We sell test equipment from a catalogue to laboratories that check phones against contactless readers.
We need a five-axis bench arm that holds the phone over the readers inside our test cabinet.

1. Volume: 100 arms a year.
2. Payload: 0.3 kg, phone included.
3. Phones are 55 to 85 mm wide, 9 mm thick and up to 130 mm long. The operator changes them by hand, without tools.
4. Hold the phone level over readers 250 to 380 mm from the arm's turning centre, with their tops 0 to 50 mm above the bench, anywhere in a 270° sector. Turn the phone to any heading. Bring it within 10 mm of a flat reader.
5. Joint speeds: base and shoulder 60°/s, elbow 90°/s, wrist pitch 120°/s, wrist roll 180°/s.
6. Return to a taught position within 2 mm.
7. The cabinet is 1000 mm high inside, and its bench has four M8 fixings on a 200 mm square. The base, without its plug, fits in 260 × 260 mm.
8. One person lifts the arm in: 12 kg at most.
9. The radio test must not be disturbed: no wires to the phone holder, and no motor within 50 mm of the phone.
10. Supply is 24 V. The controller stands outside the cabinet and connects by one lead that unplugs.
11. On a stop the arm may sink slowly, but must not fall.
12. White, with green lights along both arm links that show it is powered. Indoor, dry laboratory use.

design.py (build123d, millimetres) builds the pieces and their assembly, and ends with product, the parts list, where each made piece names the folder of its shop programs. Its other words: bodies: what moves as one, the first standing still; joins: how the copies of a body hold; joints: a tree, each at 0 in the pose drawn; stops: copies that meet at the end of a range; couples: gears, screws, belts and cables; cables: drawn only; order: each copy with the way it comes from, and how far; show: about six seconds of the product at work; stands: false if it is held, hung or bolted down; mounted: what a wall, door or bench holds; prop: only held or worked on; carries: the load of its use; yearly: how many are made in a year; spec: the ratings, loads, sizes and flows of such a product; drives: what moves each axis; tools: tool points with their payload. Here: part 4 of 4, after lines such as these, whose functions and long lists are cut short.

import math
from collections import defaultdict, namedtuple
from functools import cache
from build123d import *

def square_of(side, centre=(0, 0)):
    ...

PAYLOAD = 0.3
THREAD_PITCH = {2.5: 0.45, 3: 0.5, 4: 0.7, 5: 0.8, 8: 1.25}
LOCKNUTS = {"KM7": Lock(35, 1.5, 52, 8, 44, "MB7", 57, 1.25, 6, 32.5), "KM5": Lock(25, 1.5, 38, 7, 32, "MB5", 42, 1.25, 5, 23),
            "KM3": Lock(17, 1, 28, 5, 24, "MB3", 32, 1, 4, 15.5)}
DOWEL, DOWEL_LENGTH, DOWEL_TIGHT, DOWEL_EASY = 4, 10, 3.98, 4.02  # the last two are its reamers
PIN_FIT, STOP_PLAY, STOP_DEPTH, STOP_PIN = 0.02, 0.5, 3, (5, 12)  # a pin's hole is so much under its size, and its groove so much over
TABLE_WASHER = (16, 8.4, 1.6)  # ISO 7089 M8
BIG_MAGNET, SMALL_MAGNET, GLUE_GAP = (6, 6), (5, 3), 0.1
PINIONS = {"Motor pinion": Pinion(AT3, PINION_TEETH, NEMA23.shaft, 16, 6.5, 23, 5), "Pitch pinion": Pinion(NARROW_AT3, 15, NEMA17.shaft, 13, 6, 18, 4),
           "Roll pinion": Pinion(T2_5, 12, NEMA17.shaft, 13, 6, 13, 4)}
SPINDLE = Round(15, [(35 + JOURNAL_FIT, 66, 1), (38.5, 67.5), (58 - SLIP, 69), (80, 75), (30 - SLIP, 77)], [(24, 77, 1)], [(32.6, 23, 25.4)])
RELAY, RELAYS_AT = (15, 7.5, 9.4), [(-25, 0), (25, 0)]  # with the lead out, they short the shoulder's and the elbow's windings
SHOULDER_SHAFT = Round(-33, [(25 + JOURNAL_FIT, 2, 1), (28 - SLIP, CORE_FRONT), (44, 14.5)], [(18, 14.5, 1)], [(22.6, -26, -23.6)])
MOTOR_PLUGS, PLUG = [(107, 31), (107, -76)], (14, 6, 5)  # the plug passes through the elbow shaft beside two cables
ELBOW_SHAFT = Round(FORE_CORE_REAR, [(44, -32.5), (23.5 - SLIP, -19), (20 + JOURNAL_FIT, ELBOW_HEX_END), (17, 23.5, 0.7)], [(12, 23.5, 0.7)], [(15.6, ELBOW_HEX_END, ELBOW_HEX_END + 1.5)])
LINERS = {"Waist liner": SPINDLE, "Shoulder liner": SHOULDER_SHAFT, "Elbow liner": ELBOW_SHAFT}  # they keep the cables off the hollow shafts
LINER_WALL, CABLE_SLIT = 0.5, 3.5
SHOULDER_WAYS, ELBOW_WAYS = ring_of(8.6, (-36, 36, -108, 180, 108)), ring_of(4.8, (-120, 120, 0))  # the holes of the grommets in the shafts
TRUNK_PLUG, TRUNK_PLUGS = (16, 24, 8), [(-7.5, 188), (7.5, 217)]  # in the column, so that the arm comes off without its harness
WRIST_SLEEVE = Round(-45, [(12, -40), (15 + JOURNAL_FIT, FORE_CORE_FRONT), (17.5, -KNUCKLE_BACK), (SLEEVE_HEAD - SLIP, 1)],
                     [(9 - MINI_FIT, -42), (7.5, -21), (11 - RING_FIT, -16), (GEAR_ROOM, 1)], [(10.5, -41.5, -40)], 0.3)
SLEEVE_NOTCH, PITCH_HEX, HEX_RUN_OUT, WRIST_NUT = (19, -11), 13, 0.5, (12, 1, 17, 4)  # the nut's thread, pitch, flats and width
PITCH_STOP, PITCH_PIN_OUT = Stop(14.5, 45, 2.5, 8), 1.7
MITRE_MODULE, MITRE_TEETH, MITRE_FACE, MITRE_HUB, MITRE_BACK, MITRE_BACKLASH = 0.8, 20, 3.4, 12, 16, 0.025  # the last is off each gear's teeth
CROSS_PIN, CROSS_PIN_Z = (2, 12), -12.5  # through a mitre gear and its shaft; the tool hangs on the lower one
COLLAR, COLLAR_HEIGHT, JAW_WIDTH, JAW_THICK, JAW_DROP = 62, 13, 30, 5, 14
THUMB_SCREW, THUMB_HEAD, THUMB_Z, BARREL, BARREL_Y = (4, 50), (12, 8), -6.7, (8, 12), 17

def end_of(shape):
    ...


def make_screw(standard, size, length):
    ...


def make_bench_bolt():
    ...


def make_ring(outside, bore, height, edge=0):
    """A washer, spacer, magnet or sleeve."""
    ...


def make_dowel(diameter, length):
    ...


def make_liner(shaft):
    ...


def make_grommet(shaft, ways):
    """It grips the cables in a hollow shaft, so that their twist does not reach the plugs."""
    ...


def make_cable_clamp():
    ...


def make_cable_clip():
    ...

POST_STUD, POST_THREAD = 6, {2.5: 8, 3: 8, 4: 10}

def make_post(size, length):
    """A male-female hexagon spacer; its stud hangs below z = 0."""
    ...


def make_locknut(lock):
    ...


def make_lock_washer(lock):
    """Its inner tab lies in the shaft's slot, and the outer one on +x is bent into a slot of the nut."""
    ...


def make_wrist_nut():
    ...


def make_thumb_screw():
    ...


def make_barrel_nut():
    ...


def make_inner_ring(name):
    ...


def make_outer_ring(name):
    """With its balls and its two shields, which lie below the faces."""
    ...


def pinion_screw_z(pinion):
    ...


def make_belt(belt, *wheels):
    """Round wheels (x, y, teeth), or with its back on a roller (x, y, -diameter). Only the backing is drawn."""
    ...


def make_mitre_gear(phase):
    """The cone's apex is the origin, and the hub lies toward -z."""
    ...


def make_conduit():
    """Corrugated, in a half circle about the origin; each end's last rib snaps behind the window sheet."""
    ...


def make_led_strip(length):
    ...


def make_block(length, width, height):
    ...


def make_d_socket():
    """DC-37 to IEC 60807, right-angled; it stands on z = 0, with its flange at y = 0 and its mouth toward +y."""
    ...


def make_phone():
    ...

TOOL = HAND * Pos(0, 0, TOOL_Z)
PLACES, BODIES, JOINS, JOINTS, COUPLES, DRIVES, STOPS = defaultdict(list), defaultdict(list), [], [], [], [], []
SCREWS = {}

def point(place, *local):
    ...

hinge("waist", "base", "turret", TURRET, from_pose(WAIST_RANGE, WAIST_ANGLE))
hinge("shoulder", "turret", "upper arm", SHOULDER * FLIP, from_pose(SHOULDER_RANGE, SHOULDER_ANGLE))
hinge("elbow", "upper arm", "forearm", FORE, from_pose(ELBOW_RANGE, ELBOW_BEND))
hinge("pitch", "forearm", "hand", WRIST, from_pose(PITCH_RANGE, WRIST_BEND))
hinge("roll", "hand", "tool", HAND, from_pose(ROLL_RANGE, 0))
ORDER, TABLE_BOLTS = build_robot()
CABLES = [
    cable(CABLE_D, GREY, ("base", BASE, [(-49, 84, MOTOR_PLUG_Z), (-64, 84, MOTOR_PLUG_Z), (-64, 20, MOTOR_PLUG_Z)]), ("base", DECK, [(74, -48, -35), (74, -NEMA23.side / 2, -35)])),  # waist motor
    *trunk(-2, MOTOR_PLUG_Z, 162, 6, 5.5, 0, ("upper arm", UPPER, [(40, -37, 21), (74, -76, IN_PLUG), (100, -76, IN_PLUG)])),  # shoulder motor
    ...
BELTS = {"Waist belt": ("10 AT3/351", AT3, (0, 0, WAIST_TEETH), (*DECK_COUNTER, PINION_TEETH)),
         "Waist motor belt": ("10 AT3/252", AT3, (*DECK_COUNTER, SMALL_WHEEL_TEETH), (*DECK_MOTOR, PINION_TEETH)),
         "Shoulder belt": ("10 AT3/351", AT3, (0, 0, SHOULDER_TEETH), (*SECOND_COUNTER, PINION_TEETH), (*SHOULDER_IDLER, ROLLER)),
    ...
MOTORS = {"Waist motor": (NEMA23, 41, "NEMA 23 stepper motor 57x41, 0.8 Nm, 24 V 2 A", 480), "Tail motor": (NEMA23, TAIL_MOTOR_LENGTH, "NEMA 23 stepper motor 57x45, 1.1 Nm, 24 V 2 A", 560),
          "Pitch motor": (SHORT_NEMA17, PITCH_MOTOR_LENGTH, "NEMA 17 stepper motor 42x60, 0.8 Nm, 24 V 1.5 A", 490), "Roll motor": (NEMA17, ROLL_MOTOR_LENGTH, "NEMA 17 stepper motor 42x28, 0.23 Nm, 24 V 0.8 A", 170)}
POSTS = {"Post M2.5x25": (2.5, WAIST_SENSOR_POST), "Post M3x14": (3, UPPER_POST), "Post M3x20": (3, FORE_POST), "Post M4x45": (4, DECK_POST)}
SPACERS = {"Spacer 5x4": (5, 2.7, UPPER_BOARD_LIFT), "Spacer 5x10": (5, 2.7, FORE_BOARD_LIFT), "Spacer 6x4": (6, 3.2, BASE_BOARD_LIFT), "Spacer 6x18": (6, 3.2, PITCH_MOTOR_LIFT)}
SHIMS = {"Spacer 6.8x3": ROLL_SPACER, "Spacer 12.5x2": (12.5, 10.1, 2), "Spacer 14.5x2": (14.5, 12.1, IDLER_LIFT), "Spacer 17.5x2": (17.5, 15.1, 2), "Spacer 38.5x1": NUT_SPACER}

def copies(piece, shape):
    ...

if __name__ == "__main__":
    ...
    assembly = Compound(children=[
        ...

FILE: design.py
        *copies("Driving mitre gear", make_mitre_gear(0)),  # Driving mitre gear
        *copies("Driven mitre gear", make_mitre_gear(180 / MITRE_TEETH)),  # Driven mitre gear
        *copies("Waist belt", make_belt(*BELTS["Waist belt"][1:])),  # Waist belt
        *copies("Waist motor belt", make_belt(*BELTS["Waist motor belt"][1:])),  # Waist motor belt
        *copies("Shoulder belt", make_belt(*BELTS["Shoulder belt"][1:])),  # Shoulder belt
        *copies("Shoulder middle belt", make_belt(*BELTS["Shoulder middle belt"][1:])),  # Shoulder middle belt
        *copies("Shoulder motor belt", make_belt(*BELTS["Shoulder motor belt"][1:])),  # Shoulder motor belt
        *copies("Elbow motor belt", make_belt(*BELTS["Elbow motor belt"][1:])),  # Elbow motor belt
        *copies("Elbow belt", make_belt(*BELTS["Elbow belt"][1:])),  # Elbow belt
        *copies("Pitch belt", make_belt(*BELTS["Pitch belt"][1:])),  # Pitch belt
        *copies("Roll belt", make_belt(*BELTS["Roll belt"][1:])),  # Roll belt
        *copies("Bearing 6807 outer", make_outer_ring("6807")),  # Bearing 6807 outer
        *copies("Bearing 6807 inner", make_inner_ring("6807")),  # Bearing 6807 inner
        *copies("Bearing 6805 outer", make_outer_ring("6805")),  # Bearing 6805 outer
        *copies("Bearing 6805 inner", make_inner_ring("6805")),  # Bearing 6805 inner
        *copies("Bearing 6804 outer", make_outer_ring("6804")),  # Bearing 6804 outer
        *copies("Bearing 6804 inner", make_inner_ring("6804")),  # Bearing 6804 inner
        *copies("Bearing 6802 outer", make_outer_ring("6802")),  # Bearing 6802 outer
        *copies("Bearing 6802 inner", make_inner_ring("6802")),  # Bearing 6802 inner
        *copies("Bearing 6801 outer", make_outer_ring("6801")),  # Bearing 6801 outer
        *copies("Bearing 6801 inner", make_inner_ring("6801")),  # Bearing 6801 inner
        *copies("Bearing 6900 outer", make_outer_ring("6900")),  # Bearing 6900 outer
        *copies("Bearing 6900 inner", make_inner_ring("6900")),  # Bearing 6900 inner
        *copies("Bearing 685 outer", make_outer_ring("685")),  # Bearing 685 outer
        *copies("Bearing 685 inner", make_inner_ring("685")),  # Bearing 685 inner
        *copies("Bearing MR95 outer", make_outer_ring("MR95")),  # Bearing MR95 outer
        *copies("Bearing MR95 inner", make_inner_ring("MR95")),  # Bearing MR95 inner
        *copies("Locknut KM7", make_locknut(LOCKNUTS["KM7"])),  # Locknut KM7
        *copies("Lock washer MB7", make_lock_washer(LOCKNUTS["KM7"])),  # Lock washer MB7
        *copies("Locknut KM5", make_locknut(LOCKNUTS["KM5"])),  # Locknut KM5
        *copies("Lock washer MB5", make_lock_washer(LOCKNUTS["KM5"])),  # Lock washer MB5
        *copies("Locknut KM3", make_locknut(LOCKNUTS["KM3"])),  # Locknut KM3
        *copies("Lock washer MB3", make_lock_washer(LOCKNUTS["KM3"])),  # Lock washer MB3
        *copies("Wrist nut", make_wrist_nut()),  # Wrist nut
        *copies("Post M2.5x25", make_post(*POSTS["Post M2.5x25"])),  # Post M2.5x25
        *copies("Post M3x14", make_post(*POSTS["Post M3x14"])),  # Post M3x14
        *copies("Post M3x20", make_post(*POSTS["Post M3x20"])),  # Post M3x20
        *copies("Post M4x45", make_post(*POSTS["Post M4x45"])),  # Post M4x45
        *copies("Spacer 5x4", make_ring(*SPACERS["Spacer 5x4"])),  # Spacer 5x4
        *copies("Spacer 5x10", make_ring(*SPACERS["Spacer 5x10"])),  # Spacer 5x10
        *copies("Spacer 6x4", make_ring(*SPACERS["Spacer 6x4"])),  # Spacer 6x4
        *copies("Spacer 6x18", make_ring(*SPACERS["Spacer 6x18"])),  # Spacer 6x18
        *copies("Spacer 6.8x3", make_ring(*SHIMS["Spacer 6.8x3"])),  # Spacer 6.8x3
        *copies("Spacer 12.5x2", make_ring(*SHIMS["Spacer 12.5x2"])),  # Spacer 12.5x2
        *copies("Spacer 14.5x2", make_ring(*SHIMS["Spacer 14.5x2"])),  # Spacer 14.5x2
        *copies("Spacer 17.5x2", make_ring(*SHIMS["Spacer 17.5x2"])),  # Spacer 17.5x2
        *copies("Spacer 38.5x1", make_ring(*SHIMS["Spacer 38.5x1"])),  # Spacer 38.5x1
        *copies("Magnet 6x6", make_ring(BIG_MAGNET[0], 0, BIG_MAGNET[1], 0.2)),  # Magnet 6x6
        *copies("Magnet 5x3", make_ring(SMALL_MAGNET[0], 0, SMALL_MAGNET[1], 0.2)),  # Magnet 5x3
        *copies("Dowel 4x10", make_dowel(DOWEL, DOWEL_LENGTH)),  # Dowel 4x10
        *copies("Dowel 5x12", make_dowel(*STOP_PIN)),  # Dowel 5x12
        *copies("Dowel 2.5x8", make_dowel(PITCH_STOP.pin, PITCH_STOP.length)),  # Dowel 2.5x8
        *copies("Dowel 2x12", make_dowel(*CROSS_PIN)),  # Dowel 2x12
        *copies("Barrel nut", make_barrel_nut()),  # Barrel nut
        *copies("Thumb screw", make_thumb_screw()),  # Thumb screw
        *copies("Washer M8", make_ring(*TABLE_WASHER)),  # Washer M8
        *copies("Waist liner", make_liner(SPINDLE)),  # Waist liner
        *copies("Shoulder liner", make_liner(SHOULDER_SHAFT)),  # Shoulder liner
        *copies("Elbow liner", make_liner(ELBOW_SHAFT)),  # Elbow liner
        *copies("Shoulder grommet", make_grommet(SHOULDER_SHAFT, SHOULDER_WAYS)),  # Shoulder grommet
        *copies("Elbow grommet", make_grommet(ELBOW_SHAFT, ELBOW_WAYS)),  # Elbow grommet
        *copies("Cable clamp", make_cable_clamp()),  # Cable clamp
        *copies("Cable clip", make_cable_clip()),  # Cable clip
        *copies("Conduit", make_conduit()),  # Conduit
        *copies("LED strip 25", make_led_strip(25)),  # LED strip 25
        *copies("LED strip 50", make_led_strip(50)),  # LED strip 50
        *copies("LED strip 75", make_led_strip(75)),  # LED strip 75
        *copies("Motor plug", make_block(*PLUG)),  # Motor plug
        *copies("Trunk plug", make_block(*TRUNK_PLUG)),  # Trunk plug
        *copies("D socket", make_d_socket()),  # D socket
        *copies("Relay", make_block(*RELAY)),  # Relay
        *copies("Phone", make_phone()),  # Phone
        *copies("Countersunk screw M3x8", make_screw(*SCREWS["Countersunk screw M3x8"])),  # Countersunk screw M3x8
        *copies("Countersunk screw M3x10", make_screw(*SCREWS["Countersunk screw M3x10"])),  # Countersunk screw M3x10
        *copies("Countersunk screw M4x12", make_screw(*SCREWS["Countersunk screw M4x12"])),  # Countersunk screw M4x12
        *copies("Countersunk screw M5x16", make_screw(*SCREWS["Countersunk screw M5x16"])),  # Countersunk screw M5x16
        *copies("Set screw M3x4", make_screw(*SCREWS["Set screw M3x4"])),  # Set screw M3x4
        *copies("Set screw M3x5", make_screw(*SCREWS["Set screw M3x5"])),  # Set screw M3x5
        *copies("Set screw M3x10", make_screw(*SCREWS["Set screw M3x10"])),  # Set screw M3x10
        *copies("Set screw M4x10", make_screw(*SCREWS["Set screw M4x10"])),  # Set screw M4x10
        *copies("Cap screw M3x10", make_screw(*SCREWS["Cap screw M3x10"])),  # Cap screw M3x10
        *copies("Cap screw M3x30", make_screw(*SCREWS["Cap screw M3x30"])),  # Cap screw M3x30
        *copies("Cap screw M4x16", make_screw(*SCREWS["Cap screw M4x16"])),  # Cap screw M4x16
        *copies("Cap screw M4x20", make_screw(*SCREWS["Cap screw M4x20"])),  # Cap screw M4x20
        *copies("Cap screw M5x12", make_screw(*SCREWS["Cap screw M5x12"])),  # Cap screw M5x12
        *copies("Cap screw M5x25", make_screw(*SCREWS["Cap screw M5x25"])),  # Cap screw M5x25
        *copies("Button screw M2.5x6", make_screw(*SCREWS["Button screw M2.5x6"])),  # Button screw M2.5x6
        *copies("Button screw M2.5x12", make_screw(*SCREWS["Button screw M2.5x12"])),  # Button screw M2.5x12
        *copies("Button screw M2.5x16", make_screw(*SCREWS["Button screw M2.5x16"])),  # Button screw M2.5x16
        *copies("Button screw M2.5x20", make_screw(*SCREWS["Button screw M2.5x20"])),  # Button screw M2.5x20
        *copies("Button screw M3x6", make_screw(*SCREWS["Button screw M3x6"])),  # Button screw M3x6
        *copies("Button screw M3x8", make_screw(*SCREWS["Button screw M3x8"])),  # Button screw M3x8
        *copies("Button screw M3x10", make_screw(*SCREWS["Button screw M3x10"])),  # Button screw M3x10
        *copies("Button screw M3x12", make_screw(*SCREWS["Button screw M3x12"])),  # Button screw M3x12
        *copies("Button screw M4x8", make_screw(*SCREWS["Button screw M4x8"])),  # Button screw M4x8
        *copies("Button screw M4x12", make_screw(*SCREWS["Button screw M4x12"])),  # Button screw M4x12
        *copies("Button screw M4x16", make_screw(*SCREWS["Button screw M4x16"])),  # Button screw M4x16
        *copies("Bench bolt", make_bench_bolt()),  # Bench bolt
    ])


def made(material, finish, *names, **more):
    return {name: {"folder": name.lower().replace(" ", "_"), "material": material, "finish": finish, **more} for name in names}


def thread(male, size, pitch, start, end):
    return {"male": male, "d": size, "pitch": pitch, "from": list(start), "to": list(end)}


def motor_pieces(name, size, _, label, grams):
    holes = [thread(False, size.thread, THREAD_PITCH[size.thread], (x, y, 0), (x, y, -5)) for x, y in square_of(size.bolts)]
    return {f"{name} stator": {"bought": label, "material": "steel", "finish": "black paint", "grams": 0.75 * grams, "threads": holes},
            f"{name} rotor": {"bought": label, "material": "steel", "finish": "steel", "grams": 0.25 * grams}}


def pinion_piece(name, profile, grams):
    pinion, z = PINIONS[name], pinion_screw_z(PINIONS[name])
    return {name: {"bought": f"timing pulley {profile}, {pinion.teeth} teeth, for a belt {pinion.belt.width} wide, flanged, bore {pinion.bore}", "material": "aluminium", "finish": "aluminium",
                   "grams": grams, "threads": [thread(False, 3, 0.5, (pinion.hub / 2, 0, z), (pinion.bore / 2, 0, z))]}}


ALUMINIUM, STEEL, WHITE, GREEN = "aluminium 6061-T6", "free-cutting steel 11SMnPb30", "#f2f2ee", "#0c6b2c"
MITRE_GEAR = {"bought": "mitre gear, module 0.8, 20 teeth, bore 5, with a pin hole", "material": "steel", "finish": "blackened steel", "grams": 7}

product = {
    "name": "Five-axis bench arm with phone clamp",
    "yearly": 100,
    "pieces": {
        **made(ALUMINIUM, "aluminium", "Base plate", "Waist housing", "Waist pulley", "Motor deck", "Counter sleeve", "Pinion flange", "Small wheel", "Large wheel",
               "Shoulder hub", "Elbow hub", "Elbow pulley", "Pitch pulley", "Roll pulley", "Cartridge", "Tension sleeve", "Pinion cheek", "Elbow flange", "Wrist flange"),
        **made(ALUMINIUM, "aluminium", "Wrist sleeve", threads=[thread(True, *WRIST_NUT[:2], (0, 0, WRIST_SLEEVE.start), (0, 0, WRIST_SLEEVE.grooves[0][1]))]),
        **made(ALUMINIUM, "black anodised", "Upper core", "Fore core"),
        **made(ALUMINIUM, WHITE + " paint", "Turntable", "Foot", "Column", "Face plate", "Knuckle"),
        **made(STEEL, "blackened steel", "Pinion shaft", "Idler post", "Roll shaft", "Waist spacer", "Shoulder spacer", "Elbow spacer"),
        **made(STEEL, "blackened steel", "Spindle", threads=[thread(True, *LOCKNUTS["KM7"][:2], (0, 0, SPINDLE.start), (0, 0, SPINDLE.grooves[0][1]))]),
        **made(STEEL, "blackened steel", "Shoulder shaft", threads=[thread(True, *LOCKNUTS["KM5"][:2], (0, 0, SHOULDER_SHAFT.start), (0, 0, SHOULDER_SHAFT.grooves[0][1]))]),
        **made(STEEL, "blackened steel", "Elbow shaft", threads=[thread(True, *LOCKNUTS["KM3"][:2], (0, 0, end_of(ELBOW_SHAFT)), (0, 0, ELBOW_SHAFT.grooves[0][2]))]),
        **made("stainless steel 303", "stainless steel", "Inner shaft", "Wheel washer"),
        **made("ABS", WHITE + " plastic", "Base cover", "Upper shell top", "Upper shell bottom", "Upper back top", "Upper back bottom", "Fore shell outer", "Fore shell inner", "Fore back"),
        **made("acrylic", WHITE + " plastic", "Foot cap", "Tail cap", "Roll cap"),
        **made("acrylic", GREEN + " plastic", "Foot ring"),
        **made("PC", GREEN + " plastic", "Upper window", "Upper frame", "Fore window", "Wrist window", "Fore frame"),
        **made("PA12", "black plastic", "Collar", "Sliding jaw"),
        **made("foam", "black rubber", "Jaw pad"),
        **made("FR4", "green", "Base board", "Junction board", "Hall board"),
        **{piece: entry for name, row in MOTORS.items() for piece, entry in motor_pieces(name, *row).items()},
        **pinion_piece("Motor pinion", "AT3", 10),
        **pinion_piece("Pitch pinion", "AT3", 4),
        **pinion_piece("Roll pinion", "T2.5", 3),
        "Driving mitre gear": MITRE_GEAR,
        "Driven mitre gear": MITRE_GEAR,
        **{name: {"bought": f"timing belt {row[0]}, steel cords", "material": "rubber", "finish": "black rubber"} for name, row in BELTS.items()},
        **{f"Bearing {name} {ring}": {"bought": f"BEARING {name}"} for name in ("6805", "6804", "6802", "6801", "6900", "685") for ring in ("outer", "inner")},
        **{f"Bearing 6807 {ring}": {"bought": "ball bearing 6807-ZZ, 35x47x7", "material": "steel", "finish": "steel", "grams": grams} for ring, grams in (("outer", 18), ("inner", 11))},
        **{f"Bearing MR95 {ring}": {"bought": "ball bearing MR95-ZZ, 5x9x3", "material": "steel", "finish": "steel", "grams": grams} for ring, grams in (("outer", 0.4), ("inner", 0.2))},
        **{f"Locknut {name}": {"bought": f"shaft nut DIN 981 {name}, M{lock.thread}x{lock.pitch}", "material": "steel", "finish": "steel", "threads": [thread(False, *lock[:2], (0, 0, 0), (0, 0, lock.width))]}
           for name, lock in LOCKNUTS.items()},
        **{f"Lock washer {lock.washer}": {"bought": f"lock washer DIN 5406 {lock.washer}", "material": "steel", "finish": "steel"} for lock in LOCKNUTS.values()},
        "Wrist nut": {"bought": "thin hexagon nut M12x1, 17 across flats", "material": "brass", "finish": "nickel", "threads": [thread(False, *WRIST_NUT[:2], (0, 0, 0), (0, 0, WRIST_NUT[3]))]},
        **{name: {"bought": f"hexagon spacer M{size}x{length}, male-female", "material": "brass", "finish": "nickel",
                  "threads": [thread(True, size, THREAD_PITCH[size], (0, 0, 0), (0, 0, -POST_STUD)), thread(False, size, THREAD_PITCH[size], (0, 0, length), (0, 0, length - POST_THREAD[size]))]}
           for name, (size, length) in POSTS.items()},
        **{name: {"bought": f"round spacer {outside}x{bore}x{length}", "material": "aluminium", "finish": "aluminium"} for name, (outside, bore, length) in SPACERS.items()},
        **{name: {"bought": f"ground spacer ring {outside}x{bore}x{length}", "material": "steel", "finish": "steel"} for name, (outside, bore, length) in SHIMS.items()},
        **{f"LED strip {length}": {"bought": f"green LED strip 12 V {length * 0.0096:.2f} W, self-adhesive, {length} mm", "material": "PET", "finish": "#30ff60 plastic", "grams": length / 50} for length in (25, 50, 75)},
        **{name: {"bought": f"nylon cable sleeve {shaft.inside[0][0]}x{LINER_WALL}", "material": "PA6", "finish": "white plastic"} for name, shaft in LINERS.items()},
        "Magnet 6x6": {"bought": "MAGNET 6x6"},
        "Magnet 5x3": {"bought": "MAGNET 5x3"},
        **{f"Dowel {size}": {"bought": f"ISO2338 {size}"} for size in ("4x10", "5x12", "2.5x8", "2x12")},
        "Washer M8": {"bought": "ISO7089 M8"},
        "Barrel nut": {"bought": "barrel nut M4, 8 x 12", "material": "brass", "finish": "nickel", "threads": [thread(False, 4, THREAD_PITCH[4], (0, -BARREL[0] / 2, 0), (0, BARREL[0] / 2, 0))]},
        "Thumb screw": {"bought": "knurled thumb screw M4x50, head 12 x 8", "material": "stainless steel", "finish": "blackened steel", "threads": [thread(True, 4, THREAD_PITCH[4], (0, 0, 0), (0, 0, -THUMB_SCREW[1]))]},
        "Shoulder grommet": {"bought": "slit cable grommet, 17 mm, five holes", "material": "rubber", "finish": "black rubber"},
        "Elbow grommet": {"bought": "slit cable grommet, 11 mm, three holes", "material": "rubber", "finish": "black rubber"},
        "Cable clamp": {"bought": "self-adhesive flat cable clamp, 30 mm", "material": "PA6", "finish": "white plastic"},
        "Cable clip": {"bought": "self-adhesive cable clip, 3 mm", "material": "PA6", "finish": "white plastic"},
        "Conduit": {"bought": "corrugated conduit 20 mm", "material": "PA6", "finish": WHITE + " plastic", "grams": 7},
        "Motor plug": {"bought": "4-way keyed wire-to-wire connector, two rows at 2 mm pitch, 3 A", "material": "PA6", "finish": "white plastic", "grams": 0.6},
        "Trunk plug": {"bought": "14-way keyed wire-to-wire connector, 2 mm pitch, 3 A", "material": "PA6", "finish": "white plastic", "grams": 3},
        "D socket": {"bought": "D-sub connector DC-37, right angle, with board locks, 5 A a pin", "material": "steel", "finish": "nickel", "grams": 20},
        "Relay": {"bought": "signal relay 12 V, two changeover contacts, 2 A", "material": "PA6", "finish": "black plastic", "grams": 2},
        "Phone": {"bought": "smartphone under test", "material": "PC", "finish": "#22222a plastic", "grams": 130, "prop": True},
        # Screws through the ABS shells and polycarbonate windows go in dry, since threadlocker cracks both.
        # Every other screw in metal and the wrist nut take medium threadlocker, which is not listed among the joins
        **{name: {"bought": f"{standard} M{size}x{length}", "finish": "stainless steel" if standard == "ISO7380" else "blackened steel"} for name, (standard, size, length) in SCREWS.items()},
        "Bench bolt": {"bought": "button head bolt M8, length to suit the bench", "material": "stainless steel", "finish": "stainless steel"},
    },
    "bodies": dict(BODIES),
    "joins": JOINS,
    "joints": JOINTS,
    "stops": STOPS,
    "couples": COUPLES,
    "drives": DRIVES,
    "tools": [{"on": "Collar-1", "at": point(TOOL, 0, 0, -COLLAR_HEIGHT), "payload_kg": PAYLOAD}],
    # Supply, from the controller through the DC-37 socket. Its stop button drops a relay that cuts the 24 V of all five drivers and shorts the motors' windings.
    # Shorted, they drag with up to 8 Nm at the shoulder and 2.9 at the elbow, well over the weight's moment, so that the arm sinks slowly. It is parked before it is unplugged.
    # Two relays on the base board short the windings of these two joints whenever the 12 V is gone, as it is with the lead out.
    # So the 12 V comes on before the drivers, which are short-proof.
    #   24 V, 6.5 A: five microstepping drivers, four pins and one bundle of four FEP-insulated cores each:
    #     waist and elbow motors 2 A a phase, shoulder 1.4 A (which holds its belt to 12.5 Nm) and pitch 1.5 A, on 0.34 mm2; roll 0.8 A on 0.14 mm2. There are no brakes, encoders or fans.
    #   12 V, 0.4 A, fused on the base board: the waist sensor, the two relays, and by a six-core trunk the two junction boards,
    #     each of which feeds two Hall switches and three LED strips. The five switches pull down five controller inputs.
    "cables": CABLES,
    "order": ORDER,
    "show": [{"light": True, "seconds": 0.3},
             {"move": {"waist": 35, "shoulder": 14, "elbow": -14, "pitch": 28, "roll": 90}, "seconds": 1.2},
             {"move": {"waist": 35, "shoulder": -11, "elbow": -4, "pitch": -7, "roll": 90}, "seconds": 1},
             {"move": {"waist": 75, "shoulder": 25, "elbow": -45, "pitch": -10, "roll": -90}, "seconds": 1.6},
             {"move": {"waist": -20, "shoulder": -14, "elbow": -14, "pitch": 0, "roll": -45}, "seconds": 1.6},
             {"move": {"waist": 0, "shoulder": 0, "elbow": 0, "pitch": 0, "roll": 0}, "seconds": 1}],
    "carries": [{"on": ["Collar-1"], "newtons": 2 * 9.81 * PAYLOAD}],  # the payload, speeding up at 1 g
    "stands": False,
    "mounted": ["Base plate-1", *TABLE_BOLTS],
    "spec": {"grams": 8500, "volts": 24,
             "loads": [{"joint": row["joint"], "newton_metres": row["peak"]} for row in DRIVES]},
}
